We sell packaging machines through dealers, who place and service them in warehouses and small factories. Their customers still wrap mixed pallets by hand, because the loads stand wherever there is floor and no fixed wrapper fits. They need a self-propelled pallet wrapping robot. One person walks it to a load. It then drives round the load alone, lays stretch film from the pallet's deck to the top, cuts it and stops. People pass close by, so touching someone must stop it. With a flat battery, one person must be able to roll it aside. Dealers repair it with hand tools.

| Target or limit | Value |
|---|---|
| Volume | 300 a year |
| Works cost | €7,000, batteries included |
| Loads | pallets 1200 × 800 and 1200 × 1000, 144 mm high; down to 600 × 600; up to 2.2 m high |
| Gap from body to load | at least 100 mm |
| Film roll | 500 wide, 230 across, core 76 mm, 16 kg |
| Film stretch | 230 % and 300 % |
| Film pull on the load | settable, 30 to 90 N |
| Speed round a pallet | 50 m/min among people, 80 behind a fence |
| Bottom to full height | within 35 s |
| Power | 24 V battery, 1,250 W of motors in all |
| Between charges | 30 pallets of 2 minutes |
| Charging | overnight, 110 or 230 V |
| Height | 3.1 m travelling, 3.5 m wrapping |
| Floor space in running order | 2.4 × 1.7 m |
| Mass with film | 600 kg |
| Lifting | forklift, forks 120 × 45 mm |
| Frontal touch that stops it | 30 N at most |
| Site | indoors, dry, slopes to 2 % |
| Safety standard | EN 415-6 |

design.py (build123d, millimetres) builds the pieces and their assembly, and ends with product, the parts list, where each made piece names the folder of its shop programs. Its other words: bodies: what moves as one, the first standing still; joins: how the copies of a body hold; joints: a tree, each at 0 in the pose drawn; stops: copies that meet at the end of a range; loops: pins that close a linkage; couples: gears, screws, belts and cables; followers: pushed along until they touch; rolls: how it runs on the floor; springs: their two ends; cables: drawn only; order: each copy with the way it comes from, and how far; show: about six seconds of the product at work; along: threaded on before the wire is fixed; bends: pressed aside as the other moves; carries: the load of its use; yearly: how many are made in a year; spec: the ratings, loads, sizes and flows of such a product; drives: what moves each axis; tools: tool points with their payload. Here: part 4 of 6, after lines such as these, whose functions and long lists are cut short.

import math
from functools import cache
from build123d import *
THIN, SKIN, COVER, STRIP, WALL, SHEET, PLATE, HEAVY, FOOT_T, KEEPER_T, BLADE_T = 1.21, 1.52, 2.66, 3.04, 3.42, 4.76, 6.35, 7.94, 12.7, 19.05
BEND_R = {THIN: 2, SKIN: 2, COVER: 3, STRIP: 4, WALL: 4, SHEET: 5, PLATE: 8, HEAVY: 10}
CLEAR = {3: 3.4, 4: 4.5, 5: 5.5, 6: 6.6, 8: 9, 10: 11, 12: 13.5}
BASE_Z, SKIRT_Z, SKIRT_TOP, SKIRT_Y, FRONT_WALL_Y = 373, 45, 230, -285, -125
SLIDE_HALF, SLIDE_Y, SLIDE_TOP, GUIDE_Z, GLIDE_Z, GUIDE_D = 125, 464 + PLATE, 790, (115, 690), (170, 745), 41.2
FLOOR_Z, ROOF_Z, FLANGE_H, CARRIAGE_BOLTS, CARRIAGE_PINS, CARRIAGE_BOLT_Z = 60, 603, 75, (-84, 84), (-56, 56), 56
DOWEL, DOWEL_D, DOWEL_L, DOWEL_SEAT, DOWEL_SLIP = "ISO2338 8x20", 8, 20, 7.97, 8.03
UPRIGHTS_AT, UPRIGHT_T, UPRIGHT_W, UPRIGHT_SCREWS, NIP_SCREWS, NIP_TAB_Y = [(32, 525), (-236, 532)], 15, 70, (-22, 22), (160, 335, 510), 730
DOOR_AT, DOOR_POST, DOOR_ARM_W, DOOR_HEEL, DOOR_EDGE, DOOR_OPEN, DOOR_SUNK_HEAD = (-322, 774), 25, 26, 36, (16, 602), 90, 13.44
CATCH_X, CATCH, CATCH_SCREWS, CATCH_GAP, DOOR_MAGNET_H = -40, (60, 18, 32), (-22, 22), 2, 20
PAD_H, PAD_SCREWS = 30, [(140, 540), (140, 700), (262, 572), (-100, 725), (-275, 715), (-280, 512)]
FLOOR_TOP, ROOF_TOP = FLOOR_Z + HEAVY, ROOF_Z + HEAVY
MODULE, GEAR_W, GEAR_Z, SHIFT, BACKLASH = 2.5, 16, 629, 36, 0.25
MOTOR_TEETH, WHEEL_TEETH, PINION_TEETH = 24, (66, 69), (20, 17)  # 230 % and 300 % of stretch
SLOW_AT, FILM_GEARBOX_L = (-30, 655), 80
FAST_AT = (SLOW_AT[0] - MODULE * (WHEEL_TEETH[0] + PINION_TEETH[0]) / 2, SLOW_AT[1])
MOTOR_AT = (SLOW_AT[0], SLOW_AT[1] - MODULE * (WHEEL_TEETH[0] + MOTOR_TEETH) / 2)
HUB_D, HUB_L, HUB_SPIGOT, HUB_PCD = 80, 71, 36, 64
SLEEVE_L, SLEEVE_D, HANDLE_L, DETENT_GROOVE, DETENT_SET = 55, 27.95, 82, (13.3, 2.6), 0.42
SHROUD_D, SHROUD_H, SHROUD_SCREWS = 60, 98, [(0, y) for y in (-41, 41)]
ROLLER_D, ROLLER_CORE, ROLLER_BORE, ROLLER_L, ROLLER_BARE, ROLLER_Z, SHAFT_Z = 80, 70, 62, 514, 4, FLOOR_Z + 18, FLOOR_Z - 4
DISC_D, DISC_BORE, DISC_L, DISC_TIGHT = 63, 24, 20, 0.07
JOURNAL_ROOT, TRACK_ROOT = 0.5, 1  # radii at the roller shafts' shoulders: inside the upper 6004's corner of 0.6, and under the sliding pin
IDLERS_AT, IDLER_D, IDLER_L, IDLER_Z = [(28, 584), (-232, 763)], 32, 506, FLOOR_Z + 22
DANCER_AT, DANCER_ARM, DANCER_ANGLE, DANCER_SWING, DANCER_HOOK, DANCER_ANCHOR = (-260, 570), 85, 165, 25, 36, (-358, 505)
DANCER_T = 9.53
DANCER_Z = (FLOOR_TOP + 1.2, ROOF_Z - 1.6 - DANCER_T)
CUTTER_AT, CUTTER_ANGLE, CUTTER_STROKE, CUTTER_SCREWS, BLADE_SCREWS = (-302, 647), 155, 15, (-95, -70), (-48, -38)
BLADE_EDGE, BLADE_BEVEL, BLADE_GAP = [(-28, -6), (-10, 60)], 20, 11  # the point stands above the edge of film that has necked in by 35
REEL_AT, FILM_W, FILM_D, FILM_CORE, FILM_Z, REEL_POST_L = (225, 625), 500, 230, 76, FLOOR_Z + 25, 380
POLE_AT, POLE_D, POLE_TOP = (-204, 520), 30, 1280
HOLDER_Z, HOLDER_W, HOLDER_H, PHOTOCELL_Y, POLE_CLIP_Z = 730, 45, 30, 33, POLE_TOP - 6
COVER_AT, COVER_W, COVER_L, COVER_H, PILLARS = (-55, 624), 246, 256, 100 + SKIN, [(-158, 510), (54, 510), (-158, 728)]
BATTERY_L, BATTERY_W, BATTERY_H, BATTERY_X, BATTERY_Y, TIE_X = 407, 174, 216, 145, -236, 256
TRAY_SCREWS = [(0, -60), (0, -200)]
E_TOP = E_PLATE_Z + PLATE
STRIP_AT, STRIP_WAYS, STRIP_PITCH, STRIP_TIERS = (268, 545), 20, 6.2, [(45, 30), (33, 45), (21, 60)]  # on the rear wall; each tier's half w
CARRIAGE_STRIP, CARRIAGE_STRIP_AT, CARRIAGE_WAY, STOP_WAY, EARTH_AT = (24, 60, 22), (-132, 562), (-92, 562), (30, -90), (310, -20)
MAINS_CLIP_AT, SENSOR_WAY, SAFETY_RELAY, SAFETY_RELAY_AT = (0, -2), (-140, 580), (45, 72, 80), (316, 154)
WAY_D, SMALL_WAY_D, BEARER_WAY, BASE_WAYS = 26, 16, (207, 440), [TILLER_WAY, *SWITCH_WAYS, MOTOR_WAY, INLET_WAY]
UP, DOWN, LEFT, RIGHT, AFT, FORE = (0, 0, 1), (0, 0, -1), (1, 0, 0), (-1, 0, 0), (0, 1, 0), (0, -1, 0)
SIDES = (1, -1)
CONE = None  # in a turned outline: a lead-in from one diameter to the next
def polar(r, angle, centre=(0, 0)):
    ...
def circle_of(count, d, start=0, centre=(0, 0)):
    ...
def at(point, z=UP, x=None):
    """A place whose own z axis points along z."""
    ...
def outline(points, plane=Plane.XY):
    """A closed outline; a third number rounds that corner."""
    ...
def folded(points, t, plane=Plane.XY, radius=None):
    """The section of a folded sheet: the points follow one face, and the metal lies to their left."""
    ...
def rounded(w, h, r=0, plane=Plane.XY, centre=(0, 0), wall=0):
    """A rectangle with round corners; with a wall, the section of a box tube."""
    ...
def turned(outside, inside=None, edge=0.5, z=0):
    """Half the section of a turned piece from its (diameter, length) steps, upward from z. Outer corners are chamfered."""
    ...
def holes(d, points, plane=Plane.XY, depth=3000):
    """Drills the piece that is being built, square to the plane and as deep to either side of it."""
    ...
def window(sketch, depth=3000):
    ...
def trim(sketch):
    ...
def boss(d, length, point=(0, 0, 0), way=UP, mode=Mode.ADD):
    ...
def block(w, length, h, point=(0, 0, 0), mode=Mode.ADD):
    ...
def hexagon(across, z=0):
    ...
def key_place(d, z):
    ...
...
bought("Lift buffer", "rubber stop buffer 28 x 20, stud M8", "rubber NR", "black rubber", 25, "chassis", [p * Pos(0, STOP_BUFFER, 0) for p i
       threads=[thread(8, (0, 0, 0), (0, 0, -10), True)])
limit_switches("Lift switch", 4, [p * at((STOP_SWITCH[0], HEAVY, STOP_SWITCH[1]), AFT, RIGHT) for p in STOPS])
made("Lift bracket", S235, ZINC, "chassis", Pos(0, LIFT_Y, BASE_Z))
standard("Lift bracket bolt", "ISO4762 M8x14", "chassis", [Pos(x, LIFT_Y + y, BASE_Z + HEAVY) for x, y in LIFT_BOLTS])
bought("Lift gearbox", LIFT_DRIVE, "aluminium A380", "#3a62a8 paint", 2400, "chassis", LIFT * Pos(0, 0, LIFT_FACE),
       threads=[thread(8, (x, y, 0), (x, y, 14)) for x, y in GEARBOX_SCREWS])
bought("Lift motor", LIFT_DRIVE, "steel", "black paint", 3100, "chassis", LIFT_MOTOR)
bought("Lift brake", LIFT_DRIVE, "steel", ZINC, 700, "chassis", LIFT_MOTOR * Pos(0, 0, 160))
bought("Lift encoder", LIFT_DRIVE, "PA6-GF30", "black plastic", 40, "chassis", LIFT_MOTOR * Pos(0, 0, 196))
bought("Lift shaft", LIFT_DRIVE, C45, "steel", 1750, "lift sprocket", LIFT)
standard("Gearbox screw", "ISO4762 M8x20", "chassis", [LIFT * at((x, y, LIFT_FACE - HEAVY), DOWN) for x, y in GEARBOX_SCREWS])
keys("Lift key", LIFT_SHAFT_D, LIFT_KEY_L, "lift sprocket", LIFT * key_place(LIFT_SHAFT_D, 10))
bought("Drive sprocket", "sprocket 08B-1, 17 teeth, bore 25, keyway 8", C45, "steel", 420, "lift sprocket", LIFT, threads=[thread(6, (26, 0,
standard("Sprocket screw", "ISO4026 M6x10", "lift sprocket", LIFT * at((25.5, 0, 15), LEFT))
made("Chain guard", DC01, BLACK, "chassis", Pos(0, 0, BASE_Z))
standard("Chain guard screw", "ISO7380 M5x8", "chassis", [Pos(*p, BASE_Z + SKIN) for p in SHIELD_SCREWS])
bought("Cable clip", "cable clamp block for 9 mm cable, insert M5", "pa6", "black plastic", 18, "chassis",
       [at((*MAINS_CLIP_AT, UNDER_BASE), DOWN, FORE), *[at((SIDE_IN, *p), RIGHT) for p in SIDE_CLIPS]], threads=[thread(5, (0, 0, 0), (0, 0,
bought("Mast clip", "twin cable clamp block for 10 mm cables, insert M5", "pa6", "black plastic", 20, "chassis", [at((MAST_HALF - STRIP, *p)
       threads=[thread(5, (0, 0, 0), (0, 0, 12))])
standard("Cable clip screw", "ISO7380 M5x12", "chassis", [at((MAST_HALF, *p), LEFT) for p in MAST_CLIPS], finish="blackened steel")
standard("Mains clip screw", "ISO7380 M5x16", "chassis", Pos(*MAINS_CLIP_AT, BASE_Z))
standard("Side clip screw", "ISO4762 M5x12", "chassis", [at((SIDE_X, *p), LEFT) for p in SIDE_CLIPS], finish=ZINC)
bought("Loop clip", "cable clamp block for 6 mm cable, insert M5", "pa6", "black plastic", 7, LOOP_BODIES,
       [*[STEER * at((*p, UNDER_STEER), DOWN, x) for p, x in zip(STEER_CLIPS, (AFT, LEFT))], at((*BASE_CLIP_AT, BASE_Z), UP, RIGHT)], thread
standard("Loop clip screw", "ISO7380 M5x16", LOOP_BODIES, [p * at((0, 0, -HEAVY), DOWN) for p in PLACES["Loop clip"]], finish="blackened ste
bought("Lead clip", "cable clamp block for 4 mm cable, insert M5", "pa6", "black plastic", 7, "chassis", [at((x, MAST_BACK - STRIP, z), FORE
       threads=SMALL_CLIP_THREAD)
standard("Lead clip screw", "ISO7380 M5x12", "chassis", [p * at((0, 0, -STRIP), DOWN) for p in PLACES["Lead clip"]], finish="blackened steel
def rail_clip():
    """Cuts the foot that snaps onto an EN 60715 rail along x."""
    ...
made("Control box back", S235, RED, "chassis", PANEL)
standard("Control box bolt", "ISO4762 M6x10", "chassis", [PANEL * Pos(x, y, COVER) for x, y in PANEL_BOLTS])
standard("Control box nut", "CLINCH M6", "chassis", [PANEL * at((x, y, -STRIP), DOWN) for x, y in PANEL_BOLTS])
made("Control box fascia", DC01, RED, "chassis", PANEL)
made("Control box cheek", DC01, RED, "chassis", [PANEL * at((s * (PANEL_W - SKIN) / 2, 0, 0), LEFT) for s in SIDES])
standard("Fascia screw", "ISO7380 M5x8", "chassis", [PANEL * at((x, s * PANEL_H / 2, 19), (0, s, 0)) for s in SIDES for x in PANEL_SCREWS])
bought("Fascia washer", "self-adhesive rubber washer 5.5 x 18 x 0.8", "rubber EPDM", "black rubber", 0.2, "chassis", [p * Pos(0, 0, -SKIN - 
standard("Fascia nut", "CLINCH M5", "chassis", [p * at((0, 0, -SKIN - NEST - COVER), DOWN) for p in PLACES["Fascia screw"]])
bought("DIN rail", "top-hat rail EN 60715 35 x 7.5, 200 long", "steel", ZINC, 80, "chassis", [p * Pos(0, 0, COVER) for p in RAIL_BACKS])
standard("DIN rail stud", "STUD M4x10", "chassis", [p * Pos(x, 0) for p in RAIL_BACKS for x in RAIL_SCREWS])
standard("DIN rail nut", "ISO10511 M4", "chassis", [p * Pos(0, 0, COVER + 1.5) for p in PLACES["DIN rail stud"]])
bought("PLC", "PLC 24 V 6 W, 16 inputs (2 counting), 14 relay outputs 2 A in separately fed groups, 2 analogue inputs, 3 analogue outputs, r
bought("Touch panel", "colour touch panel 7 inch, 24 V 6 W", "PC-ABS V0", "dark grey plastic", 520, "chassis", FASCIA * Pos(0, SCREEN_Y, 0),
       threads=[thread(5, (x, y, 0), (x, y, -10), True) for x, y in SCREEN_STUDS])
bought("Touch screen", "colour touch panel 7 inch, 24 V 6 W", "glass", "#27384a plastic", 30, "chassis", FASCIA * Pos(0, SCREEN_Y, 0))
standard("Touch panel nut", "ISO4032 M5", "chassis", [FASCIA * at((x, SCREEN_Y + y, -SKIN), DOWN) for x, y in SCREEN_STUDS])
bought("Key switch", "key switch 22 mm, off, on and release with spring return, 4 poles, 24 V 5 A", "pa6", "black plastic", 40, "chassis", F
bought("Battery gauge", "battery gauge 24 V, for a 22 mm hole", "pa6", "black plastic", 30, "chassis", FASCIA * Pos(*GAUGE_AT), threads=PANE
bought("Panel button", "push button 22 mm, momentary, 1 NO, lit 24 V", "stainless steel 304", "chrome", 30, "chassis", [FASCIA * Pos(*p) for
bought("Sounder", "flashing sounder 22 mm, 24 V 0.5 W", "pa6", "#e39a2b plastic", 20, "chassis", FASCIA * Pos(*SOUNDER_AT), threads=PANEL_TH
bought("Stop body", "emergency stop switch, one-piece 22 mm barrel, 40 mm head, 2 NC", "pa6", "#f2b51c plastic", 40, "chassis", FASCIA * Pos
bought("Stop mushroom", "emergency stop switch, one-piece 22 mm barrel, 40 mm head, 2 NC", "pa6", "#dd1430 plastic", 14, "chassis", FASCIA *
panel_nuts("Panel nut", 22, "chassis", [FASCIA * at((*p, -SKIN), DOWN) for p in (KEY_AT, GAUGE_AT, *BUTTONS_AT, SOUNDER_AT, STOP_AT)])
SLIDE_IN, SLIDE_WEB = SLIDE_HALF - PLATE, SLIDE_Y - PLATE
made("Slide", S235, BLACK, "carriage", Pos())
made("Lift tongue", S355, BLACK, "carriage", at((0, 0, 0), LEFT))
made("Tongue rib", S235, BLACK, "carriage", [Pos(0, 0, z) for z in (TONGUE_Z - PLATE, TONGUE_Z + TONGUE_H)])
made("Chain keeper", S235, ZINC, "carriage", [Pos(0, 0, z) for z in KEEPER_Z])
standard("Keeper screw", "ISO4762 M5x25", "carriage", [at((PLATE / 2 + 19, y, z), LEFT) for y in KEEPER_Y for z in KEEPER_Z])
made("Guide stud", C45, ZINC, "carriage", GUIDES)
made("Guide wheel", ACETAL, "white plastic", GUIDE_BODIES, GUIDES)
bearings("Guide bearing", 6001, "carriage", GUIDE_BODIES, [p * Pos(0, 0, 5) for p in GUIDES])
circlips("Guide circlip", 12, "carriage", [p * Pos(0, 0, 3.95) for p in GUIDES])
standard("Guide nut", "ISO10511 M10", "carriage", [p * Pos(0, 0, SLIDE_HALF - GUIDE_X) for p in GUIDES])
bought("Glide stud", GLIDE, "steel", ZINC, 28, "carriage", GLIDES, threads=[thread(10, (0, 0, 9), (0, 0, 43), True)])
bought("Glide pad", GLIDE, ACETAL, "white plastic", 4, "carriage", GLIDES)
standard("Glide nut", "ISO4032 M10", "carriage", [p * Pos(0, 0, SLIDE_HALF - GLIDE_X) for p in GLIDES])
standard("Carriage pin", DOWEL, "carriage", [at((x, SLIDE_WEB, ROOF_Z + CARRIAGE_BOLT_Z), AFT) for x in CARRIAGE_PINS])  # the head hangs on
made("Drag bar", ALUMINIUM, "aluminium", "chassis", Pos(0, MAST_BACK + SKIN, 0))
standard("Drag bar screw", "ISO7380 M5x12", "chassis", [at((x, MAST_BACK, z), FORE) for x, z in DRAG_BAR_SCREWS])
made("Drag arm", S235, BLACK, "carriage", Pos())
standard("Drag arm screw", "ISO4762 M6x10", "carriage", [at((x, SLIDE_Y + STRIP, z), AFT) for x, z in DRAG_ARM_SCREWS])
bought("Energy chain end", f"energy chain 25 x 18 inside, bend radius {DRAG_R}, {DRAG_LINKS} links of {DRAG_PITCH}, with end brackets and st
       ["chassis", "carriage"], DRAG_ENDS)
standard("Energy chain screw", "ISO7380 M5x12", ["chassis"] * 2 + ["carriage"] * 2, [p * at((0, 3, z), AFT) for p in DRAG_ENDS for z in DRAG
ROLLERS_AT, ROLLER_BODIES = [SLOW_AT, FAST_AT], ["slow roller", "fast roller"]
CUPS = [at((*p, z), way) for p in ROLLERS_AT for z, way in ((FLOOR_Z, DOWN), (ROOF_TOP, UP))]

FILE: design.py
CUP_SCREWS, MOTOR_SCREWS, HUB_SCREWS = circle_of(3, 64), circle_of(4, 62, 45), circle_of(4, HUB_PCD, 45)
SHAFT_SPAN, JOURNAL = ROOF_TOP - FLOOR_Z - 16, 20.01  # between the two bearings, and their k6 seats
DANCER = Pos(*DANCER_AT) * Rot(0, 0, DANCER_ANGLE)
DANCER_ROLLER_AT, DANCER_HOOK_AT = polar(DANCER_ARM, DANCER_ANGLE, DANCER_AT), polar(DANCER_HOOK, DANCER_ANGLE, DANCER_AT)
DANCER_STOPS = [swung((DANCER_AT[0] + 58, DANCER_AT[1] + s * 17), DANCER_AT, a) for s, a in ((1, DANCER_ANGLE), (-1, DANCER_ANGLE - DANCER_SWING))]
DANCER_SENSOR_AT = polar(45, DANCER_ANGLE - DANCER_SWING, DANCER_AT)
CUTTER = Pos(*CUTTER_AT, FLOOR_TOP + 22) * Rot(0, 0, CUTTER_ANGLE)
IDLER_PLACES, IDLER_BODIES = [Pos(*p, IDLER_Z) for p in (*IDLERS_AT, DANCER_ROLLER_AT)], ["entry idler", "exit idler", "dancer roller"]
IDLER_CARRIERS = ["roller door", "carriage", "dancer"]
SLOW_TOP, SLEEVE_TOP = GEAR_Z + HUB_L, GEAR_Z + SLEEVE_L
PLATE_FRONT, DOOR_EAR = SLIDE_Y + 22, [(DOOR_AT[0] - 16, DOOR_AT[1] + s * 16, 14) for s in SIDES]
FLOOR_EDGE = [(125, PLATE_FRONT), (REEL_AT[0] + 60, 550, 45), (REEL_AT[0] + 60, 680, 45), (60, 750, 40), (-195, 750, 15), (-220, DOOR_EAR[0][1], 10), *DOOR_EAR,
              (-304, 715, 30), (-304, 636, 30), (-330, 586, 30), (-376, 528, 30), (-376, PLATE_FRONT, 6)]
PAD_EDGE = [(350, SLIDE_WEB, 40), (350, 750, 110), (110, 750, 20), (60, 802, 20), (-380, 802, 30), (-380, SLIDE_WEB, 15)]
COVER_TOP, FRAME_H = ROOF_TOP + COVER_H, ROOF_Z - FLOOR_TOP
FRAME_SCREWS = [(x, y + dy) for x, y in UPRIGHTS_AT for dy in UPRIGHT_SCREWS]
DOOR_Y = DOOR_AT[1] + DOOR_POST / 2
DOOR_STOP, LATCH_AT = (DOOR_AT[0] + (DOOR_ARM_W + CAP_HEADS[6][0]) / 2, DOOR_AT[1] - DOOR_HEEL + 8), (IDLERS_AT[0][0], DOOR_Y)
DOOR_Z, CATCH_Y, CATCH_Z = (FLOOR_TOP + 1.6 + PLATE, ROOF_Z - 2 - PLATE), DOOR_Y - 1.5 * CATCH[1] - CATCH_GAP, ROOF_Z - CATCH[2]
NIP_X = UPRIGHTS_AT[1][0] - UPRIGHT_T / 2
HOLDER = Pos(*POLE_AT, HOLDER_Z + HOLDER_H / 2)
HANDLE_Z = SLEEVE_TOP - 16
HANDLE_TOP = SLEEVE_TOP + HANDLE_L
DETENT_Z, CONE_Z = HANDLE_TOP - 12, FLOOR_TOP + REEL_POST_L - 50


def carriage_plate(edge):
    """Adds a plate with that outline behind the slide, and the flange by which it is bolted on."""
    extrude(folded([(SLIDE_Y, FLANGE_H), (SLIDE_Y, 0), (PLATE_FRONT + 1, 0)], HEAVY, Plane.YZ), 105, both=True)
    extrude(outline(edge), HEAVY, UP)
    holes(10, [(x, CARRIAGE_BOLT_Z) for x in CARRIAGE_BOLTS], Plane.XZ)
    holes(DOWEL_SLIP, UPRIGHTS_AT)
    holes(8.2, [DOOR_AT])
    holes(50.3, ROLLERS_AT)
    holes(5, [(x + dx, y + dy) for x, y in ROLLERS_AT for dx, dy in CUP_SCREWS])
    holes(CLEAR[6], [IDLERS_AT[1], *FRAME_SCREWS, (NIP_X - SKIN / 2, NIP_TAB_Y)])
    holes(14, [DANCER_AT])


def make_carriage_floor():
    with BuildPart() as part:
        carriage_plate(FLOOR_EDGE)
        holes(CLEAR[10], [REEL_AT])
        window(rounded(90, 100, 20, centre=(REEL_AT[0] - 105, REEL_AT[1])))
        holes(6, [*DANCER_STOPS, DOOR_STOP])
        holes(CLEAR[5], PAD_SCREWS)
        holes(CLEAR[4], [polar(x, CUTTER_ANGLE, CUTTER_AT) for x in CUTTER_SCREWS])
    return part.part


def make_safety_edge():
    """A contact cushion under the whole carriage, the roll and the slide's web, with pockets for what stands under the floor."""
    with BuildPart() as part:
        extrude(outline(PAD_EDGE), PAD_H, DOWN)
        holes(82, ROLLERS_AT, depth=10.5)
        holes(22, [REEL_AT], depth=8)
        holes(16, [IDLERS_AT[1], *FRAME_SCREWS, *DANCER_STOPS, DANCER_AT, DOOR_AT, DOOR_STOP, *[polar(x, CUTTER_ANGLE, CUTTER_AT) for x in CUTTER_SCREWS]], depth=8)
        holes(5, PAD_SCREWS, depth=9)
    return part.part


def make_carriage_upright():
    with BuildPart() as part:
        block(UPRIGHT_T, UPRIGHT_W, FRAME_H)
        for end in (Plane.XY, Plane.XY.offset(FRAME_H)):
            holes(6, [(0, y) for y in UPRIGHT_SCREWS], end, 15)
            holes(DOWEL_SEAT, [(0, 0)], end, DOWEL_L - 5)
        holes(5, [(0, z - FLOOR_TOP) for z in NIP_SCREWS], Plane.YZ)
    return part.part


def make_nip_guard():
    """Shuts the rollers off on the load's side, from the slide to 4 from the exit idler, and passes the cutter's solenoid at 2. Its tabs stand in floor and roof."""
    front, back, low, high = SLIDE_Y + 4, IDLERS_AT[1][1] - 16.5, FLOOR_TOP + 1, ROOF_Z - 1
    notch = (601, 638)
    with BuildPart() as part:
        extrude(folded([(-108, front), (NIP_X, front), (NIP_X, back)], SKIN), ROOF_TOP, UP)
        tabs = [[(NIP_TAB_Y + s * y, z - s * up) for y, up in ((-3, 0), (-3, 7), (3, 7), (3, 0))] for s, z in zip(SIDES, (low, high))]
        trim(outline([(SLIDE_Y, low), (notch[0], low), *[(y, FLOOR_TOP + 42) for y in notch], (notch[1], low), *tabs[0], (back, low, 4), (back, high, 4), *tabs[1], (SLIDE_Y, high)], Plane.YZ))
        holes(CLEAR[5], [(UPRIGHTS_AT[1][1], z) for z in NIP_SCREWS], Plane.YZ)
    return part.part


def make_roller_door():
    """Covers the gap that draws in; its return passes the slow roller at 6."""
    with BuildPart() as part:
        extrude(folded([(DOOR_AT[0], DOOR_Y), (DOOR_EDGE[0], DOOR_Y), DOOR_EDGE], THIN, Plane.XY.offset(DOOR_Z[0])), DOOR_Z[1] - DOOR_Z[0], UP)
        holes(CLEAR[4], [(CATCH_X + x, CATCH_Z + DOOR_MAGNET_H / 2) for x in CATCH_SCREWS], Plane.XZ)
        holes(CLEAR[6], [(CATCH_X, CATCH_Z - 80)], Plane.XZ)
    return part.part


def make_door_post():
    with BuildPart() as part:
        extrude(rounded(DOOR_POST, DOOR_POST, 4, wall=2), DOOR_Z[1] - DOOR_Z[0])
    return part.part


def door_arm(way):
    """Carries the entry idler round the two rollers; shut, its tip meets the frame's upright, and open, the heel behind the pivot meets the stop."""
    (x, y), idler, half, tip = DOOR_AT, IDLERS_AT[0], DOOR_ARM_W / 2, UPRIGHTS_AT[0][1] + UPRIGHT_W / 2
    with BuildPart() as part:
        extrude(outline([(x - DOOR_HEEL, y - half, 4), (x + half + 3, y - half, 4), (x + half + 3, DOOR_Y - half, 4), (idler[0] - half, DOOR_Y - half, 10),
                         *[(idler[0] - s * half, tip, 4) for s in SIDES], (idler[0] + half, DOOR_Y + half, 10), (x, DOOR_Y + half, 12), (x - DOOR_HEEL, y + 6, 4)]), PLATE, way)
        holes(6, [DOOR_AT])
        with Locations(at((*idler, PLATE * way[2]), way)):
            CounterSinkHole(CLEAR[6] / 2, DOOR_SUNK_HEAD / 2, counter_sink_angle=90)
    return part.part


def make_lower_door_arm():
    return door_arm(DOWN)


def make_upper_door_arm():
    with BuildPart() as part:
        add(door_arm(UP))
        holes(INDEX_PLUNGER_PIN + 0.8, [LATCH_AT])
    return part.part


def make_door_knob():
    with BuildPart() as part:
        revolve(outline([(0, 0), (7, 0), (7, 10), (14, 14, 2), (14, 24, 5), (0, 24)], Plane.XZ))
        holes(6, [(0, 0)], depth=12)
    return part.part


def make_door_switch():
    with BuildPart() as part:
        extrude(rounded(*CATCH[:2], 2), CATCH[2])
        holes(CLEAR[4], [(x, 0) for x in CATCH_SCREWS])
    return part.part


def make_door_magnet():
    with BuildPart() as part:
        extrude(rounded(*CATCH[:2], 2), DOOR_MAGNET_H)
        holes(4, [(x, DOOR_MAGNET_H / 2) for x in CATCH_SCREWS], Plane.XZ.offset(-CATCH[1] / 2), 10)
    return part.part


def make_dancer_anchor():
    with BuildPart() as part:
        extrude(rounded(22, 22, 3), FOOT_T)
        holes(6, [(0, 0)])
    return part.part


def make_carriage_roof():
    with BuildPart() as part:
        carriage_plate([(105, PLATE_FRONT), (72, 540, 20), (72, 756, 15), (46, 802, 12), (10, 802, 12), (-2, DOOR_EAR[0][1], 10), *DOOR_EAR,
                        (-314, 730, 10), (-258, 712, 20), (-258, 680, 30), (-312, 606, 20), (-312, PLATE_FRONT, 15)])
        holes(8.2, [(x, CARRIAGE_BOLT_Z) for x in CARRIAGE_PINS], Plane.XZ)
        holes(4, [(CATCH_X + x, CATCH_Y) for x in CATCH_SCREWS])
        holes(40.3, [MOTOR_AT])
        holes(CLEAR[6], [(MOTOR_AT[0] + x, MOTOR_AT[1] + y) for x, y in MOTOR_SCREWS])
        holes(CLEAR[10], [POLE_AT])
        holes(6, [*PILLARS, DOOR_STOP])
        holes(12, [DANCER_SENSOR_AT, LATCH_AT])
        holes(WAY_D, [CARRIAGE_WAY])
        holes(5, feet(CARRIAGE_STRIP_AT, CARRIAGE_STRIP))
    return part.part


def bearing_cup(seat, depth):
    with BuildPart() as part:
        revolve(turned([(50, 8), (78, 7)], [(seat, depth), (35, 15 - depth)], z=-8))
        holes(CLEAR[5], CUP_SCREWS)
    return part.part


def make_bearing_cup():
    return bearing_cup(41.98, 12)


def make_floating_cup():  # the upper bearing's outer ring finds its own height
    return bearing_cup(42.03, 13)


def roller_shaft():
    """The steps from the lower journal up to the upper one: each disc has a seat and a shoulder."""
    low, middle = ROLLER_Z + DISC_L - SHAFT_Z - 12, ROLLER_L - 2 * DISC_L
    return [(JOURNAL, 12), (DISC_BORE + DISC_TIGHT, low), (26, middle), (DISC_BORE + DISC_TIGHT, SHAFT_SPAN - low - middle)]


def round_root(shaft, d, z, radius):
    """Rounds the corner in which that diameter meets its shoulder."""
    fillet(shaft.edges().filter_by(GeomType.CIRCLE).sort_by_distance((d / 2, 0, z))[0], radius)


def make_slow_shaft():
    with BuildPart() as part:
        revolve(turned([*roller_shaft(), (JOURNAL, 12), (CONE, 2), (19.96, SLOW_TOP - ROOF_TOP - 5.7), groove(20), (19.96, 3)]))
        round_root(part, JOURNAL, SHAFT_SPAN + 12, JOURNAL_ROOT)
        key_seat(20, GEAR_Z + HUB_L / 2 - SHAFT_Z, 63)
    return part.part


def make_fast_shaft():
    track, half = 15.96, DETENT_GROOVE[1] / 2
    with BuildPart() as part:
        revolve(turned([*roller_shaft(), (JOURNAL, GEAR_Z - ROOF_TOP + 8), (track, DETENT_Z - half - GEAR_Z), DETENT_GROOVE,
                        (track, SHIFT - 2 * half), DETENT_GROOVE, (track, HANDLE_TOP - DETENT_Z - half), groove(16), (track, 3)]))
        round_root(part, JOURNAL, SHAFT_SPAN + 12, JOURNAL_ROOT)
        round_root(part, track, GEAR_Z - SHAFT_Z, TRACK_ROOT)
        key_seat(16, GEAR_Z + 45 - SHAFT_Z, 80)
    return part.part


def make_roller_tube():
    with BuildPart() as part:
        revolve(turned([(ROLLER_CORE, ROLLER_L)], [(DISC_D, DISC_L), (ROLLER_BORE, ROLLER_L - 2 * DISC_L), (DISC_D, DISC_L)]))
    return part.part


def make_roller_disc():
    with BuildPart() as part:
        revolve(turned([(DISC_D + DISC_TIGHT, DISC_L)], DISC_BORE, 0.3))
    return part.part


def make_roller_cover():
    """Vulcanised onto the tube in a mould that centres on the tube's turned ends, and then skimmed true."""
    return make_ring(ROLLER_CORE, ROLLER_D, ROLLER_L - 2 * ROLLER_BARE)


def cut_teeth(count, z):
    """Cuts involute tooth gaps, 20 degrees; a tooth points along +x."""
    pitch = MODULE * count / 2
    base, root, tip = pitch * math.cos(math.radians(20)), pitch - 1.25 * MODULE, pitch + 1.25 * MODULE

    def flank(r):
        a = math.acos(min(base / r, 1))
        return polar(r, math.degrees((math.pi * MODULE / 2 + BACKLASH) / (2 * pitch) + math.tan(a) - a - math.tan(math.radians(20)) + math.radians(20)))
    start = max(base, root)
    side = [flank(start + (tip - start) * k / 2) for k in range(3)]
    foot = [flank(root)] if root < base else []
    with BuildSketch() as gap:
        with BuildLine():
            for s in SIDES:
                ThreePointArc(*[(x, s * y) for x, y in side])
            Polyline(side[0], *foot, *[(x, -y) for x, y in (*foot, side[0])])
            Line(side[2], (side[2][0], -side[2][1]))
        make_face()
    with BuildSketch(Plane.XY.offset(z)) as gaps:
        with PolarLocations(0, count, 180 / count):
            add(gap.sketch)
    extrude(gaps.sketch, GEAR_W, UP, mode=Mode.SUBTRACT)


def tips(count):
    return MODULE * (count + 2), GEAR_W


def gear_blank(count):
    outside, bore = {
        WHEEL_TEETH[0]: ([tips(count)], HUB_SPIGOT),
        WHEEL_TEETH[1]: ([tips(count)], HUB_SPIGOT),
        PINION_TEETH[0]: ([tips(count)], 28),
        PINION_TEETH[1]: ([(SLEEVE_D, GEAR_W), (34, 3), tips(count), (34, 4), (SLEEVE_D, SLEEVE_L - 2 * GEAR_W - 7)], 16),
        MOTOR_TEETH: ([tips(count)], 16)}[count]
    with BuildPart() as part:
        revolve(turned(outside, bore))
        if count == PINION_TEETH[1]:  # the bore's mouth clears the radius at the shaft's shoulder
            with Locations(at((0, 0, 0), DOWN)):
                CounterSinkHole(bore / 2, bore / 2 + TRACK_ROOT + 0.1, counter_sink_angle=90)
    return part.part


def gear(count, bore=0, z=0):
    with BuildPart() as part:
        add(gear_blank(count))
        cut_teeth(count, z)
        if bore:
            keyway(bore)
    return part.part


def stretch_wheel(count):
    with BuildPart() as part:
        add(gear(count))
        holes(8.1, HUB_SCREWS)
    return part.part


def make_lower_wheel():
    return stretch_wheel(WHEEL_TEETH[0])


def make_upper_wheel():
    return stretch_wheel(WHEEL_TEETH[1])


def make_wheel_hub():
    """Takes the key. Each acetal wheel is centred on a spigot and driven by four shoulder screws, at 2 MPa in steady running."""
    spigot = (HUB_SPIGOT - 0.06, GEAR_W)
    with BuildPart() as part:
        revolve(turned([spigot, (HUB_D, HUB_L - 2 * GEAR_W), spigot], 20))
        keyway(20)
        for z in (GEAR_W, HUB_L - GEAR_W):
            holes(6, HUB_SCREWS, Plane.XY.offset(z), 13)
    return part.part


def make_lower_pinion():
    return gear(PINION_TEETH[0])


def make_sliding_pinion():
    return gear(PINION_TEETH[1], 16, GEAR_W + 3)


def make_motor_pinion():
    return gear(MOTOR_TEETH, 16)


def make_wheel_spacer():
    with BuildPart() as part:
        revolve(turned([(27, GEAR_Z - ROOF_TOP - 4)], 20.2))
    return part.part


def make_selector_handle():
    with BuildPart() as part:
        revolve(turned([(35, HANDLE_L - 6), (48, 22)], [(28, 16), (22.5, 31), (16, HANDLE_L - 31)], 1))
        boss(8, 30, (0, 0, DETENT_Z - HANDLE_Z), AFT, Mode.SUBTRACT)
    return part.part


def make_thumb_screw():
    with BuildPart() as part:
        revolve(turned([(6, 16), (12, 10), (24, 5)], z=-16))
    return part.part


def make_film_gearbox():
    with BuildPart() as part:
        revolve(turned([(80, FILM_GEARBOX_L), (40, 4)], [(0, FILM_GEARBOX_L - 42), (40.1, 12.2), (20.1, 33.8)], 0, -FILM_GEARBOX_L))
        holes(6, MOTOR_SCREWS, depth=14)
    return part.part


def make_film_motor_shaft():
    with BuildPart() as part:
        revolve(turned([(40, 12), (20, GEAR_Z - ROOF_Z + 29.9), (16, GEAR_W), groove(16), (16, 3)], z=-41.9))
        key_seat(16, GEAR_Z + GEAR_W / 2 - ROOF_Z, 14)
    return part.part


def tray(w, length, high, t):
    """Adds a sheet with four sides folded up; the corners are notched."""
    gap = t + BEND_R[t] + 0.5
    extrude(folded([(-w / 2, high), (-w / 2, 0), (w / 2, 0), (w / 2, high)], t, Plane.XZ), length / 2 - gap, both=True)
    extrude(folded([(-length / 2, high), (-length / 2, 0), (length / 2, 0), (length / 2, high)], t, Plane.YZ), w / 2 - gap, both=True)


def make_gear_cover():
    def seen(p):
        return p[0] - COVER_AT[0], COVER_AT[1] - p[1]
    with BuildPart() as part:
        tray(COVER_W, COVER_L, COVER_H - 1, SKIN)
        holes(CLEAR[6], [seen(p) for p in PILLARS])
        holes(51, [seen(FAST_AT)])
        holes(CLINCH[5][0], [seen((FAST_AT[0] + x, FAST_AT[1] + y)) for x, y in SHROUD_SCREWS])
        holes(WAY_D, [seen(CARRIAGE_WAY), seen(SENSOR_WAY)])
    return part.part


def make_shroud_foot():
    with BuildPart() as part:
        extrude(rounded(SHROUD_D + 8, 2 * SHROUD_SCREWS[1][1] + 18, 30), COVER)
        holes(SHROUD_D - 4, [(0, 0)])
        holes(CLEAR[5], SHROUD_SCREWS)
    return part.part


def make_selector_shroud():
    return make_ring(SHROUD_D - 4, SHROUD_D, SHROUD_H)


def make_shroud_lid():
    with BuildPart() as part:
        boss(SHROUD_D, COVER)
    return part.part


def make_cover_pillar():
    with BuildPart() as part:
        extrude(hexagon(10), COVER_H - SKIN)
        boss(6, 8, way=DOWN)
        holes(6, [(0, 0)], Plane.XY.offset(COVER_H - SKIN), 14)
    return part.part


def make_idler_tube():
    with BuildPart() as part:
        revolve(turned([(IDLER_D, IDLER_L)], [(25.99, 8), (24, IDLER_L - 16), (25.99, 8)], 0.5))
    return part.part


def idler_spindle(low, high):
    under, over = IDLER_Z + 8 - low, high - IDLER_Z - IDLER_L + 8
    with BuildPart() as part:
        revolve(turned([(10.005, under), (14, IDLER_L - 16), (10.005, over)], [(6, 13), (5, 3), (0, high - low - 32), (5, 3), (6, 13)]))
    return part.part


def make_door_spindle():
    return idler_spindle(*DOOR_Z)


def make_idler_spindle():
    return idler_spindle(FLOOR_TOP, ROOF_Z)


def make_dancer_spindle():
    return idler_spindle(DANCER_Z[0] + DANCER_T, DANCER_Z[1])


def make_dancer_shaft():
    with BuildPart() as part:
        revolve(turned([(12, ROOF_TOP - FLOOR_Z + 4)]))
    return part.part


def make_dancer_arm():
    with BuildPart() as part:
        with BuildSketch():
            with Locations((DANCER_ARM / 2, 0)):
                SlotCenterToCenter(DANCER_ARM, 24)
        extrude(amount=DANCER_T)
        holes(12.1, [(0, 0)])
        holes(6, [(DANCER_HOOK, 0)])
        holes(CLEAR[6], [(DANCER_ARM, 0)])
    return part.part


def make_reel_post():
    with BuildPart() as part:
        revolve(turned([(25, REEL_POST_L - 50), (20, 50.3), groove(20), (20, 3)], [(10, 20), (8.5, 4), (0, REEL_POST_L - 19.4)]))
    return part.part


def make_reel_washer():
    return make_ring(25.3, 56, PLATE)


def make_lower_cone():  # for a 76 mm film core
    with BuildPart() as part:
        seat = FILM_Z - FLOOR_TOP - PLATE
        revolve(outline([(12.6, 0), (55, 0), (55, seat), (37.8, seat), (37.8, seat + 30), (32, seat + 50), (12.6, seat + 50)], Plane.XZ))
    return part.part


def make_upper_cone():  # for a 76 mm film core
    with BuildPart() as part:
        revolve(outline([(10.1, 0), (37, 0), (37.8, 0.8), (37.8, 25), (27, 50), (10.1, 50)], Plane.XZ))
    return part.part


def make_photocell_pole():
    with BuildPart() as part:
        revolve(turned([(POLE_D, POLE_CLIP_Z - ROOF_TOP), groove(POLE_D), (POLE_D, POLE_TOP - POLE_CLIP_Z - groove(POLE_D)[1])], [(10, 24), (8.5, 4), (0, POLE_TOP - ROOF_TOP - 28)], 1))
    return part.part


def make_photocell_holder():
    with BuildPart() as part:
        extrude(rounded(HOLDER_W, 76, centre=(0, 12)), HOLDER_H / 2, both=True)
        holes(POLE_D + 0.2, [(0, 0)])
        holes(18, [(PHOTOCELL_Y, 0)], Plane.YZ)
        boss(6, 30, way=FORE, mode=Mode.SUBTRACT)
    return part.part


def make_cutter_solenoid():
    with BuildPart() as part:
        block(50, 28, 40, (-82, 0, -22))
        block(34, 10.1, 10.1, (-72, 0, -5.05), Mode.SUBTRACT)
        block(CUTTER_STROKE + 14, 16.1, 16.1, (-87.5, 0, -8.05), Mode.SUBTRACT)
        holes(4, [(x, 0) for x in CUTTER_SCREWS], Plane.XY.offset(-22), 10)
    return part.part


def make_cutter_plunger():
    with BuildPart() as part:
        block(14, 16, 16, (-95, 0, -8))
        block(58, 10, 10, (-61, 0, -5))
        block(24, 6, 10, (-42, 2, -5), Mode.SUBTRACT)
        holes(3, [(x, 0) for x in BLADE_SCREWS], Plane.XZ)
    return part.part


def blade_blank():
    with BuildPart() as part:
        extrude(outline([(-54, -6), *BLADE_EDGE, (-26, BLADE_EDGE[1][1]), (-54, 6)]), BLADE_T)
        holes(CLEAR[3], [(x, 0) for x in BLADE_SCREWS])
    return part.part


def make_cutter_blade():
    along = (Vector(*BLADE_EDGE[1]) - Vector(*BLADE_EDGE[0])).normalized()
    with BuildPart() as part:
        add(blade_blank())
        window(outline([(0, 0), polar(6, BLADE_BEVEL), (-2, 3), (-2, 0)], Plane((*BLADE_EDGE[0], 0), (-along.Y, along.X, 0), along)), 80)
    return part.part


def make_blade_guard():
    with BuildPart() as part:
        extrude(outline([(-30, -22), (-5, -22), (-5, BLADE_EDGE[1][1] + 8, 5), (-30, BLADE_EDGE[1][1] + 8, 5)]), PLATE / 2, both=True)
    return part.part


made("Carriage floor", S235, BLACK, "carriage", Pos(0, 0, FLOOR_Z))
made("Carriage roof", S235, BLACK, "carriage", Pos(0, 0, ROOF_Z), threads=[thread(12, (*p, 0), (*p, HEAVY), pitch=pitch) for p, pitch in ((DANCER_SENSOR_AT, 1), (LATCH_AT, INDEX_PLUNGER_PITCH))])
standard("Carriage bolt", "ISO4762 M8x16", "carriage", [at((x, SLIDE_Y + HEAVY, z + CARRIAGE_BOLT_Z), AFT) for z in (FLOOR_Z, ROOF_Z) for x in CARRIAGE_BOLTS])
made("Carriage upright", ALUMINIUM, "aluminium", "carriage", [Pos(*p, FLOOR_TOP) for p in UPRIGHTS_AT])
standard("Frame dowel", DOWEL, "carriage", [at((*p, z), way) for p in UPRIGHTS_AT for z, way in ((FLOOR_TOP + DOWEL_L - 7, DOWN), (ROOF_Z + 7 - DOWEL_L, UP))])
standard("Frame screw", "ISO7380 M6x20", "carriage", [at((*p, z), way) for z, way in ((FLOOR_Z, DOWN), (ROOF_TOP, UP)) for p in FRAME_SCREWS])
bought("Safety edge", "safety contact cushion 30 thick on an aluminium carrier with M5 inserts, two channels, 24 V, trips at 3 mm, 12 mm of overtravel", "foam", "black rubber", 1900,
       "carriage", Pos(0, 0, FLOOR_Z), threads=[thread(5, (x, y, 0), (x, y, -9)) for x, y in PAD_SCREWS])  # the lift runs on 6 mm
standard("Safety edge screw", "ISO7380 M5x16", "carriage", [Pos(*p, FLOOR_TOP) for p in PAD_SCREWS])
made("Nip guard", DC01, RED, "carriage", Pos())
standard("Nip guard screw", "ISO7380 M5x12", "carriage", [at((NIP_X - SKIN, UPRIGHTS_AT[1][1], z), RIGHT) for z in NIP_SCREWS])
# The door takes the entry idler with it, and with it open all drives are dead. The film, drawn to a rope, is laid behind the slow roller and fed between the two;
# a hand takes it in front of the fast roller, where 66 mm are free, and lays it behind the exit idler. Shutting the door wraps it round the slow roller.
made("Roller door", DC01, RED, "roller door", Pos())
made("Door post", S235, RED, "roller door", Pos(*DOOR_AT, DOOR_Z[0]))
made("Lower door arm", S235, RED, "roller door", Pos(0, 0, DOOR_Z[0]))
made("Upper door arm", S235, RED, "roller door", Pos(0, 0, DOOR_Z[1]))
LATCH, INDEX_PLUNGER = Pos(*LATCH_AT, ROOF_Z - 1 + INDEX_PLUNGER_THREAD), "index plunger M12x1.5, pin 6, travel 6, no rest position"  # holds the door against the film's pull
bought("Latch body", INDEX_PLUNGER, "steel", ZINC, 16, "carriage", LATCH, threads=[thread(INDEX_PLUNGER_D, (0, 0, -1), (0, 0, -INDEX_PLUNGER_THREAD), True, INDEX_PLUNGER_PITCH)])
bought("Latch pin", INDEX_PLUNGER, "hardened steel", "black plastic", 16, "door latch", LATCH)
panel_nuts("Latch nut", INDEX_PLUNGER_D, "carriage", Pos(*LATCH_AT, ROOF_TOP), INDEX_PLUNGER_PITCH)
bought("Door washer", "plain washer 8.4 x 16 x 1.6, nylon", "pa6", "white plastic", 0.3, "roller door", [Pos(*DOOR_AT, z) for z in (FLOOR_TOP, ROOF_Z - 2)])
shoulder_screws("Door pin", 8, 10, "roller door", [at((*DOOR_AT, FLOOR_TOP + 1.6 - 10), DOWN), Pos(*DOOR_AT, ROOF_Z - 2 + 10)])
bought("Door knob", "mushroom knob 28 x 24, tapped M6", "bakelite", "black plastic", 12, "roller door", at((CATCH_X, DOOR_Y + THIN, CATCH_Z - 80), AFT), threads=[thread(6, (0, 0, 0), (0, 0, 12))])
standard("Door knob screw", "ISO7380 M6x12", "roller door", at((CATCH_X, DOOR_Y, CATCH_Z - 80), FORE))
bought("Door switch", "coded magnetic safety switch, two contacts, 24 V", "PA6-GF30", "#f2b51c plastic", 45, "carriage", Pos(CATCH_X, CATCH_Y, CATCH_Z))
standard("Door switch screw", "ISO4762 M4x40", "carriage", [at((CATCH_X + x, CATCH_Y, CATCH_Z), DOWN) for x in CATCH_SCREWS])
bought("Door magnet", "coded magnet 60 x 18 x 20, inserts M4", "PA6-GF30", "#f2b51c plastic", 45, "roller door", Pos(CATCH_X, DOOR_Y - CATCH[1] / 2, CATCH_Z),
       threads=[thread(4, (x, CATCH[1] / 2, 10), (x, CATCH[1] / 2 - 10, 10)) for x in CATCH_SCREWS])
standard("Door magnet screw", "ISO7380 M4x10", "roller door", [at((CATCH_X + x, DOOR_Y + THIN, CATCH_Z + DOOR_MAGNET_H / 2), AFT) for x in CATCH_SCREWS])
standard("Swing stop", "ISO4762 M6x10", "carriage", [*[Pos(*p, FLOOR_TOP) for p in (*DANCER_STOPS, DOOR_STOP)], at((*DOOR_STOP, ROOF_Z), DOWN)])
made("Bearing cup", ALUMINIUM, "aluminium", "carriage", CUPS[::2])
made("Floating cup", ALUMINIUM, "aluminium", "carriage", CUPS[1::2])
standard("Cup screw", "ISO7380 M5x14", "carriage", [p * Pos(x, y, 7) for p in CUPS for x, y in CUP_SCREWS])
bearings("Roller bearing", 6004, [b for b in ROLLER_BODIES for _ in SIDES], "carriage", [p * Pos(0, 0, -8) for p in CUPS])
made("Slow shaft", C45, "steel", "slow roller", Pos(*SLOW_AT, SHAFT_Z))
made("Fast shaft", C45, "steel", "fast roller", Pos(*FAST_AT, SHAFT_Z))
made("Roller tube", ALUMINIUM, "aluminium", ROLLER_BODIES, [Pos(*p, ROLLER_Z) for p in ROLLERS_AT])
made("Roller disc", ALUMINIUM, "aluminium", [b for b in ROLLER_BODIES for _ in SIDES], [Pos(*p, z) for p in ROLLERS_AT for z in (ROLLER_Z, ROLLER_Z + ROLLER_L - DISC_L)])
made("Roller cover", "rubber NBR", "black rubber", ROLLER_BODIES, [Pos(*p, ROLLER_Z + ROLLER_BARE) for p in ROLLERS_AT])
made("Wheel spacer", ALUMINIUM, "aluminium", "slow roller", Pos(*SLOW_AT, ROOF_TOP + 4))
keys("Slow key", 20, 63, "slow roller", Pos(*SLOW_AT) * key_place(20, GEAR_Z + HUB_L / 2))
made("Wheel hub", ALUMINIUM, "aluminium", "slow roller", Pos(*SLOW_AT, GEAR_Z))
made("Lower wheel", ACETAL, "ivory plastic", "slow roller", Pos(*SLOW_AT, GEAR_Z))
made("Upper wheel", ACETAL, "ivory plastic", "slow roller", at((*SLOW_AT, SLOW_TOP), DOWN))
shoulder_screws("Hub screw", 8, GEAR_W, "slow roller", [at((*SLOW_AT, z), way) * Pos(*p) for z, way in ((GEAR_Z, DOWN), (SLOW_TOP, UP)) for p in HUB_SCREWS])
circlips("Slow circlip", 20, "slow roller", Pos(*SLOW_AT, SLOW_TOP + 0.35))
keys("Fast key", 16, 80, "fast roller", Pos(*FAST_AT) * key_place(16, GEAR_Z + 45))
made("Sliding pinion", C45, "blackened steel", "selector", Pos(*FAST_AT, GEAR_Z))
made("Lower pinion", C45, "blackened steel", "selector", Pos(*FAST_AT, GEAR_Z) * Rot(0, 0, 180 / PINION_TEETH[0]))
made("Selector handle", ALUMINIUM, "aluminium", "selector", Pos(*FAST_AT, HANDLE_Z))
DETENT, PLUNGER = at((FAST_AT[0], FAST_AT[1] + 8.2, DETENT_Z), FORE), "ball plunger M8 x 16, slot, steel, 15 to 30 N"  # holds 23 N against the selector's 7

bought("Detent body", PLUNGER, "mild steel", "blackened steel", 4.79, "selector", DETENT, threads=[thread(8, (0, 0, -16), (0, 0, 0), True)])
bought("Detent ball", PLUNGER, "hardened steel", "hardened steel", 0.372, "detent ball", DETENT * Pos(0, 0, -DETENT_SET))
circlips("Fast circlip", 16, "fast roller", Pos(*FAST_AT, HANDLE_TOP + SHIFT + 0.05))
FILM_DRIVE = "planetary gearbox 80 mm, 16:1, with DC motor 24 V 250 W 3000 rpm"
bought("Film gearbox", FILM_DRIVE, "steel", "aluminium", 1800, "carriage", Pos(*MOTOR_AT, ROOF_Z), threads=[thread(6, (x, y, 0), (x, y, -14)) for x, y in MOTOR_SCREWS])
bought("Film motor", FILM_DRIVE, "steel", "black paint", 2700, "carriage", at((*MOTOR_AT, ROOF_Z - FILM_GEARBOX_L), DOWN))
bought("Film motor shaft", FILM_DRIVE, C45, "steel", 280, "film motor", Pos(*MOTOR_AT, ROOF_Z))
keys("Motor key", 16, 14, "film motor", Pos(*MOTOR_AT) * key_place(16, GEAR_Z + GEAR_W / 2))
made("Motor pinion", C45, "blackened steel", "film motor", Pos(*MOTOR_AT, GEAR_Z))
circlips("Motor circlip", 16, "film motor", Pos(*MOTOR_AT, GEAR_Z + GEAR_W + 0.05))
standard("Film motor screw", "ISO4762 M6x18", "carriage", [Pos(MOTOR_AT[0] + x, MOTOR_AT[1] + y, ROOF_TOP) for x, y in MOTOR_SCREWS])
made("Gear cover", DC01, RED, "carriage", at((*COVER_AT, ROOF_TOP + COVER_H), DOWN))
bought("Cover pillar", "hexagon pillar M6 male-female, 10 across flats, 100 long", "steel", ZINC, 68, "carriage", [Pos(*p, ROOF_TOP) for p in PILLARS],
       threads=[thread(6, (0, 0, 0), (0, 0, -8), True), thread(6, (0, 0, COVER_H - SKIN), (0, 0, COVER_H - SKIN - 14))])
standard("Cover screw", "ISO7380 M6x12", "carriage", [Pos(*p, ROOF_TOP + COVER_H) for p in PILLARS])
# Selector handle and shaft end turn inside a shroud, which is unscrewed to change the stretch.
made("Shroud foot", S235, RED, "carriage", Pos(*FAST_AT, COVER_TOP))
made("Selector shroud", S235, RED, "carriage", Pos(*FAST_AT, COVER_TOP + COVER))
made("Shroud lid", S235, RED, "carriage", Pos(*FAST_AT, COVER_TOP + COVER + SHROUD_H))

standard("Shroud screw", "ISO7380 M5x8", "carriage", [PLACES["Selector shroud"][0] * Pos(*p) for p in SHROUD_SCREWS])
standard("Shroud nut", "CLINCH M5", "carriage", [p * at((0, 0, -COVER - SKIN), DOWN) for p in PLACES["Shroud screw"]])
made("Idler tube", ALUMINIUM, "aluminium", IDLER_BODIES, IDLER_PLACES)
made("Door spindle", FREE_CUTTING, ZINC, "roller door", Pos(*IDLERS_AT[0], DOOR_Z[0]))
made("Idler spindle", FREE_CUTTING, ZINC, "carriage", Pos(*IDLERS_AT[1], FLOOR_TOP))
made("Dancer spindle", FREE_CUTTING, ZINC, "dancer", Pos(*DANCER_ROLLER_AT, DANCER_Z[0] + DANCER_T))
bearings("Idler bearing", 6000, [b for b in IDLER_CARRIERS for _ in SIDES], [b for b in IDLER_BODIES for _ in SIDES],
         [p * q for p in IDLER_PLACES for q in (at((0, 0, 8), DOWN), Pos(0, 0, IDLER_L - 8))])
standard("Door spindle screw", "ISO10642 M6x16", "roller door", [at((*IDLERS_AT[0], z + PLATE * way[2]), way) for z, way in zip(DOOR_Z, (DOWN, UP))])
standard("Idler screw", "ISO7380 M6x18", "carriage", [at((*IDLERS_AT[1], z), way) for z, way in ((FLOOR_Z, DOWN), (ROOF_TOP, UP))])
standard("Dancer screw", "ISO7380 M6x16", "dancer", [at((*DANCER_ROLLER_AT, z), way) for z, way in ((DANCER_Z[0], DOWN), (DANCER_Z[1] + DANCER_T, UP))])
made("Dancer shaft", S235, ZINC, "dancer", Pos(*DANCER_AT, FLOOR_Z - 2))
made("Dancer arm", S235, ZINC, "dancer", [DANCER * Pos(0, 0, z) for z in DANCER_Z])
bushes("Dancer bush", 12, "carriage", [Pos(*DANCER_AT, FLOOR_TOP), at((*DANCER_AT, ROOF_Z), DOWN)])
standard("Hook washer", "ISO7089 M6", "dancer", Pos(*DANCER_HOOK_AT, DANCER_Z[0] + DANCER_T))
made("Dancer anchor", S235, BLACK, "carriage", Pos(*DANCER_ANCHOR, FLOOR_TOP))
shoulder_screws("Dancer post", 8, 20, ["carriage", "dancer"], [Pos(*DANCER_ANCHOR, FLOOR_TOP + FOOT_T + 20), PLACES["Hook washer"][0] * Pos(0, 0, WASHERS[6][2] + 20)])
DANCER_SPRING_ENDS = Vector(*DANCER_ANCHOR, FLOOR_TOP + 24), Vector(*DANCER_HOOK_AT, FLOOR_TOP + 24)
DANCER_SPRING_LINE = DANCER_SPRING_ENDS[1] - DANCER_SPRING_ENDS[0]
# 73 to 320 N over the swing: 2.4 to 11.5 N m, or 20 to 100 N and more in film that trails to the load
bought("Dancer spring", "extension spring 3.6 x 22, 17 coils, free length 93 between loop centres, 16.2 N/mm", "spring steel", ZINC, 88, "carriage",
       at(DANCER_SPRING_ENDS[0], tuple(DANCER_SPRING_LINE), UP))
bought("Dancer sensor", "analogue inductive sensor M12x1, 0 to 10 V, 24 V", "brass C360", "nickel", 25, "carriage", Pos(*DANCER_SENSOR_AT, ROOF_Z), threads=[thread(12, (0, 0, 0), (0, 0, 36), True, 1)])
panel_nuts("Dancer sensor nut", 12, "carriage", Pos(*DANCER_SENSOR_AT, ROOF_TOP))
made("Reel post", FREE_CUTTING, ZINC, "carriage", Pos(*REEL_AT, FLOOR_TOP))
standard("Reel bolt", "ISO4017 M10x25", "carriage", at((*REEL_AT, FLOOR_Z), DOWN))
made("Reel washer", S235, ZINC, "carriage", Pos(*REEL_AT, FLOOR_TOP))
made("Lower cone", ACETAL, "white plastic", "reel", Pos(*REEL_AT, FLOOR_TOP + PLATE))
made("Upper cone", ACETAL, "white plastic", "reel", Pos(*REEL_AT, CONE_Z))
circlips("Reel circlip", 20, "carriage", Pos(*REEL_AT, CONE_Z + 50.35))
bought("Film roll", "stretch film roll 500 x 230 on a 76 core", "LDPE", "#e6e8e4 plastic", 16000, "reel", Pos(*REEL_AT, FILM_Z), prop=True)
made("Photocell pole", ALUMINIUM, "polished aluminium", "carriage", Pos(*POLE_AT, ROOF_TOP))
standard("Pole bolt", "ISO4762 M10x30", "carriage", at((*POLE_AT, ROOF_Z), DOWN))
made("Pole collar", FREE_CUTTING, ZINC, "carriage", Pos(*POLE_AT, HOLDER_Z - 12), folder="spindle_collar")
standard("Pole collar screw", "ISO4026 M6x8", "carriage", PLACES["Pole collar"][0] * at((0, -POLE_D / 2 - 8, 6), FORE))
circlips("Pole circlip", POLE_D, "carriage", Pos(*POLE_AT, POLE_CLIP_Z + 0.05))
made("Photocell holder", ALUMINIUM, "aluminium", "photocell", HOLDER, threads=[thread(18, *[(s * HOLDER_W / 2, PHOTOCELL_Y, 0) for s in SIDES], pitch=1)])
bought("Thumb screw", "knurled thumb screw DIN 464 M6x16", "steel", ZINC, 28, "thumb screw", HOLDER * at((0, -POLE_D / 2 - 16, 0), FORE), threads=[thread(6, (0, 0, 0), (0, 0, -16), True)])
bought("Photocell", "diffuse photocell M18x1, 1.5 m, PNP, 24 V", "brass C360", "nickel", 45, "photocell", HOLDER * at((-30, PHOTOCELL_Y, 0), LEFT),
       threads=[thread(18, (0, 0, 0), (0, 0, 48), True, 1)])
panel_nuts("Photocell nut", 18, "photocell", HOLDER * at((-HOLDER_W / 2, PHOTOCELL_Y, 0), RIGHT))
CUTTER_UNIT = "push solenoid 24 V 30 W, stroke 15, 25 N, spring return"
bought("Cutter solenoid", CUTTER_UNIT, "steel", ZINC, 260, "carriage", CUTTER, threads=[thread(4, (x, 0, -22), (x, 0, -12)) for x in CUTTER_SCREWS])
bought("Cutter plunger", CUTTER_UNIT, "steel", "steel", 70, "cutter", CUTTER, threads=[thread(3, (x, -5, 0), (x, -1, 0)) for x in BLADE_SCREWS])
standard("Solenoid screw", "ISO7380 M4x16", "carriage", [CUTTER * at((x, 0, -22 - HEAVY), DOWN) for x in CUTTER_SCREWS])
made("Blade guard", S235, BLACK, "carriage", [CUTTER * at((0, s * (BLADE_GAP + PLATE) / 2 - 5, 0), FORE) for s in SIDES])
made("Cutter blade", "stainless spring steel 301", "stainless steel", "cutter", CUTTER * at((0, -5, 0), FORE))
standard("Blade screw", "ISO4762 M3x5", "cutter", [CUTTER * at((x, -5 - BLADE_T, 0), FORE) for x in BLADE_SCREWS])

# ---------------------------------------------------------------- batteries and electrics
BATTERY_Z = BASE_Z + SKIN
BATTERY_TOP, TERMINALS = BATTERY_Z + BATTERY_H, [(s * 50, BATTERY_L / 2 - 35) for s in (-1, 1)]
BOARD_Z = E_TOP + 8


def make_battery():
    with BuildPart() as part:
        extrude(rounded(BATTERY_W - 3, BATTERY_L - 3, 6), BATTERY_H - 25)
        extrude(rounded(BATTERY_W, BATTERY_L, 7, Plane.XY.offset(BATTERY_H - 25)), 25)
        for x, y in TERMINALS:
            block(50, 50, 7, (x, y, BATTERY_H - 7), Mode.SUBTRACT)
            boss(20, 7, (x, y, BATTERY_H - 7))
        holes(8, TERMINALS, Plane.XY.offset(BATTERY_H), 16)
    return part.part


def make_battery_lug():
    with BuildPart() as part:
        boss(17, 2)
        block(10, 14, 2, (0, 11, 0))
        boss(10, 16, (0, 15, 5), AFT)
        holes(8.4, [(0, 0)])
    return part.part


def make_terminal_boot():
    with BuildPart() as part:
        revolve(turned([(26, 21)], [(19.4, 18), (0, 3)], 1, -6))
        block(11, 14, 17, (0, 7, -6), Mode.SUBTRACT)
    return part.part


def make_battery_tray():
    with BuildPart() as part:
        tray(2 * BATTERY_X + BATTERY_W + 6, BATTERY_L + 6, 30, SKIN)
        window(rounded(100, 150, 20, centre=(0, -118)))
        window(rounded(100, 80, centre=(0, -BATTERY_L / 2)))
        holes(CLEAR[6], [(x, y - BATTERY_Y) for x, y in TRAY_SCREWS])
    return part.part


def make_battery_clamp():
    with BuildPart() as part:
        extrude(folded([(-25, 22), (-25, 0), (25, 0), (25, 22)], COVER, Plane.YZ), TIE_X + 16, both=True)
        holes(CLEAR[8], [(s * TIE_X, 0) for s in SIDES])
    return part.part


def unit_foot(size):
    """Adds the foot of an electrical unit, with a screw hole at each end."""
    extrude(rounded(size[0], size[1] + 28, 4), 3)
    holes(CLEAR[5], feet((0, 0), size))


def make_finned_unit(size):
    """A motor driver or charger: a ribbed case, with its terminal block at the -y end."""
    w, length, high = size
    with BuildPart() as part:
        unit_foot(size)
        block(w, length - 16, high, (0, 8, 0))
        block(w - 10, 16, 20, (0, 8 - length / 2, 0))
        with Locations((0, 8, high)), GridLocations(9, 0, int(w / 9) - 1, 1):
            Box(5, length, 16, mode=Mode.SUBTRACT)
    return part.part


def make_studded_unit(size):
    """A contactor or fuse holder, with two main studs on top."""
    with BuildPart() as part:
        unit_foot(size)
        extrude(rounded(*size[:2], 6), size[2])
        for s in SIDES:
            boss(8, 14, (0, s * size[1] / 3, size[2]))
    return part.part


def stud_threads(size):
    return [thread(8, (0, s * size[1] / 3, size[2]), (0, s * size[1] / 3, size[2] + 14), True) for s in SIDES]


def make_branch_fuse():
    with BuildPart() as part:
        extrude(rounded(16, 24, 4, centre=(0, 4)), 1.5)
        extrude(rounded(16, 28, 2, centre=(0, 27)), 20)
        holes(8.4, [(0, 0)])
    return part.part


def make_safety_relay():
    w, length, high = SAFETY_RELAY
    with BuildPart() as part:
        unit_foot(SAFETY_RELAY)
        block(w, length, high - 10)
        for s in SIDES:
            block(10, length - 6, 10, (s * (w / 2 - 7), 0, high - 10))  # plug-in terminal strips
    return part.part


def make_terminal_strip():
    floors = [3, *[high for _, high in STRIP_TIERS]]
    side = [(half, z) for (half, high), floor in zip(STRIP_TIERS, floors) for z in (floor, high)]
    with BuildPart() as part:
        extrude(outline(side + [(-y, z) for y, z in side[::-1]], Plane.YZ), STRIP_WAYS * STRIP_PITCH / 2, both=True)
        block(STRIP_WAYS * STRIP_PITCH + 20, 44, 30, (0, 0, floors[0]))  # end stops
        rail_clip()
        with Locations((0, 0, floors[-1])), GridLocations(STRIP_PITCH, 0, STRIP_WAYS - 1, 1):
            Box(0.6, 100, 8, mode=Mode.SUBTRACT)
    return part.part


def make_carriage_strip():
    w, length, high = CARRIAGE_STRIP
    with BuildPart() as part:
        unit_foot(CARRIAGE_STRIP)
        block(w, length, high)
        with Locations((0, 0, high)), GridLocations(0, 6, 1, 9):
            Box(w, 1, 8, mode=Mode.SUBTRACT)
    return part.part


def make_grommet(hole, panel):
    with BuildPart() as part:
        revolve(turned([(hole + 2.5, 2), (hole, panel), (hole + 5, 2)], hole - 5, z=-2))
    return part.part
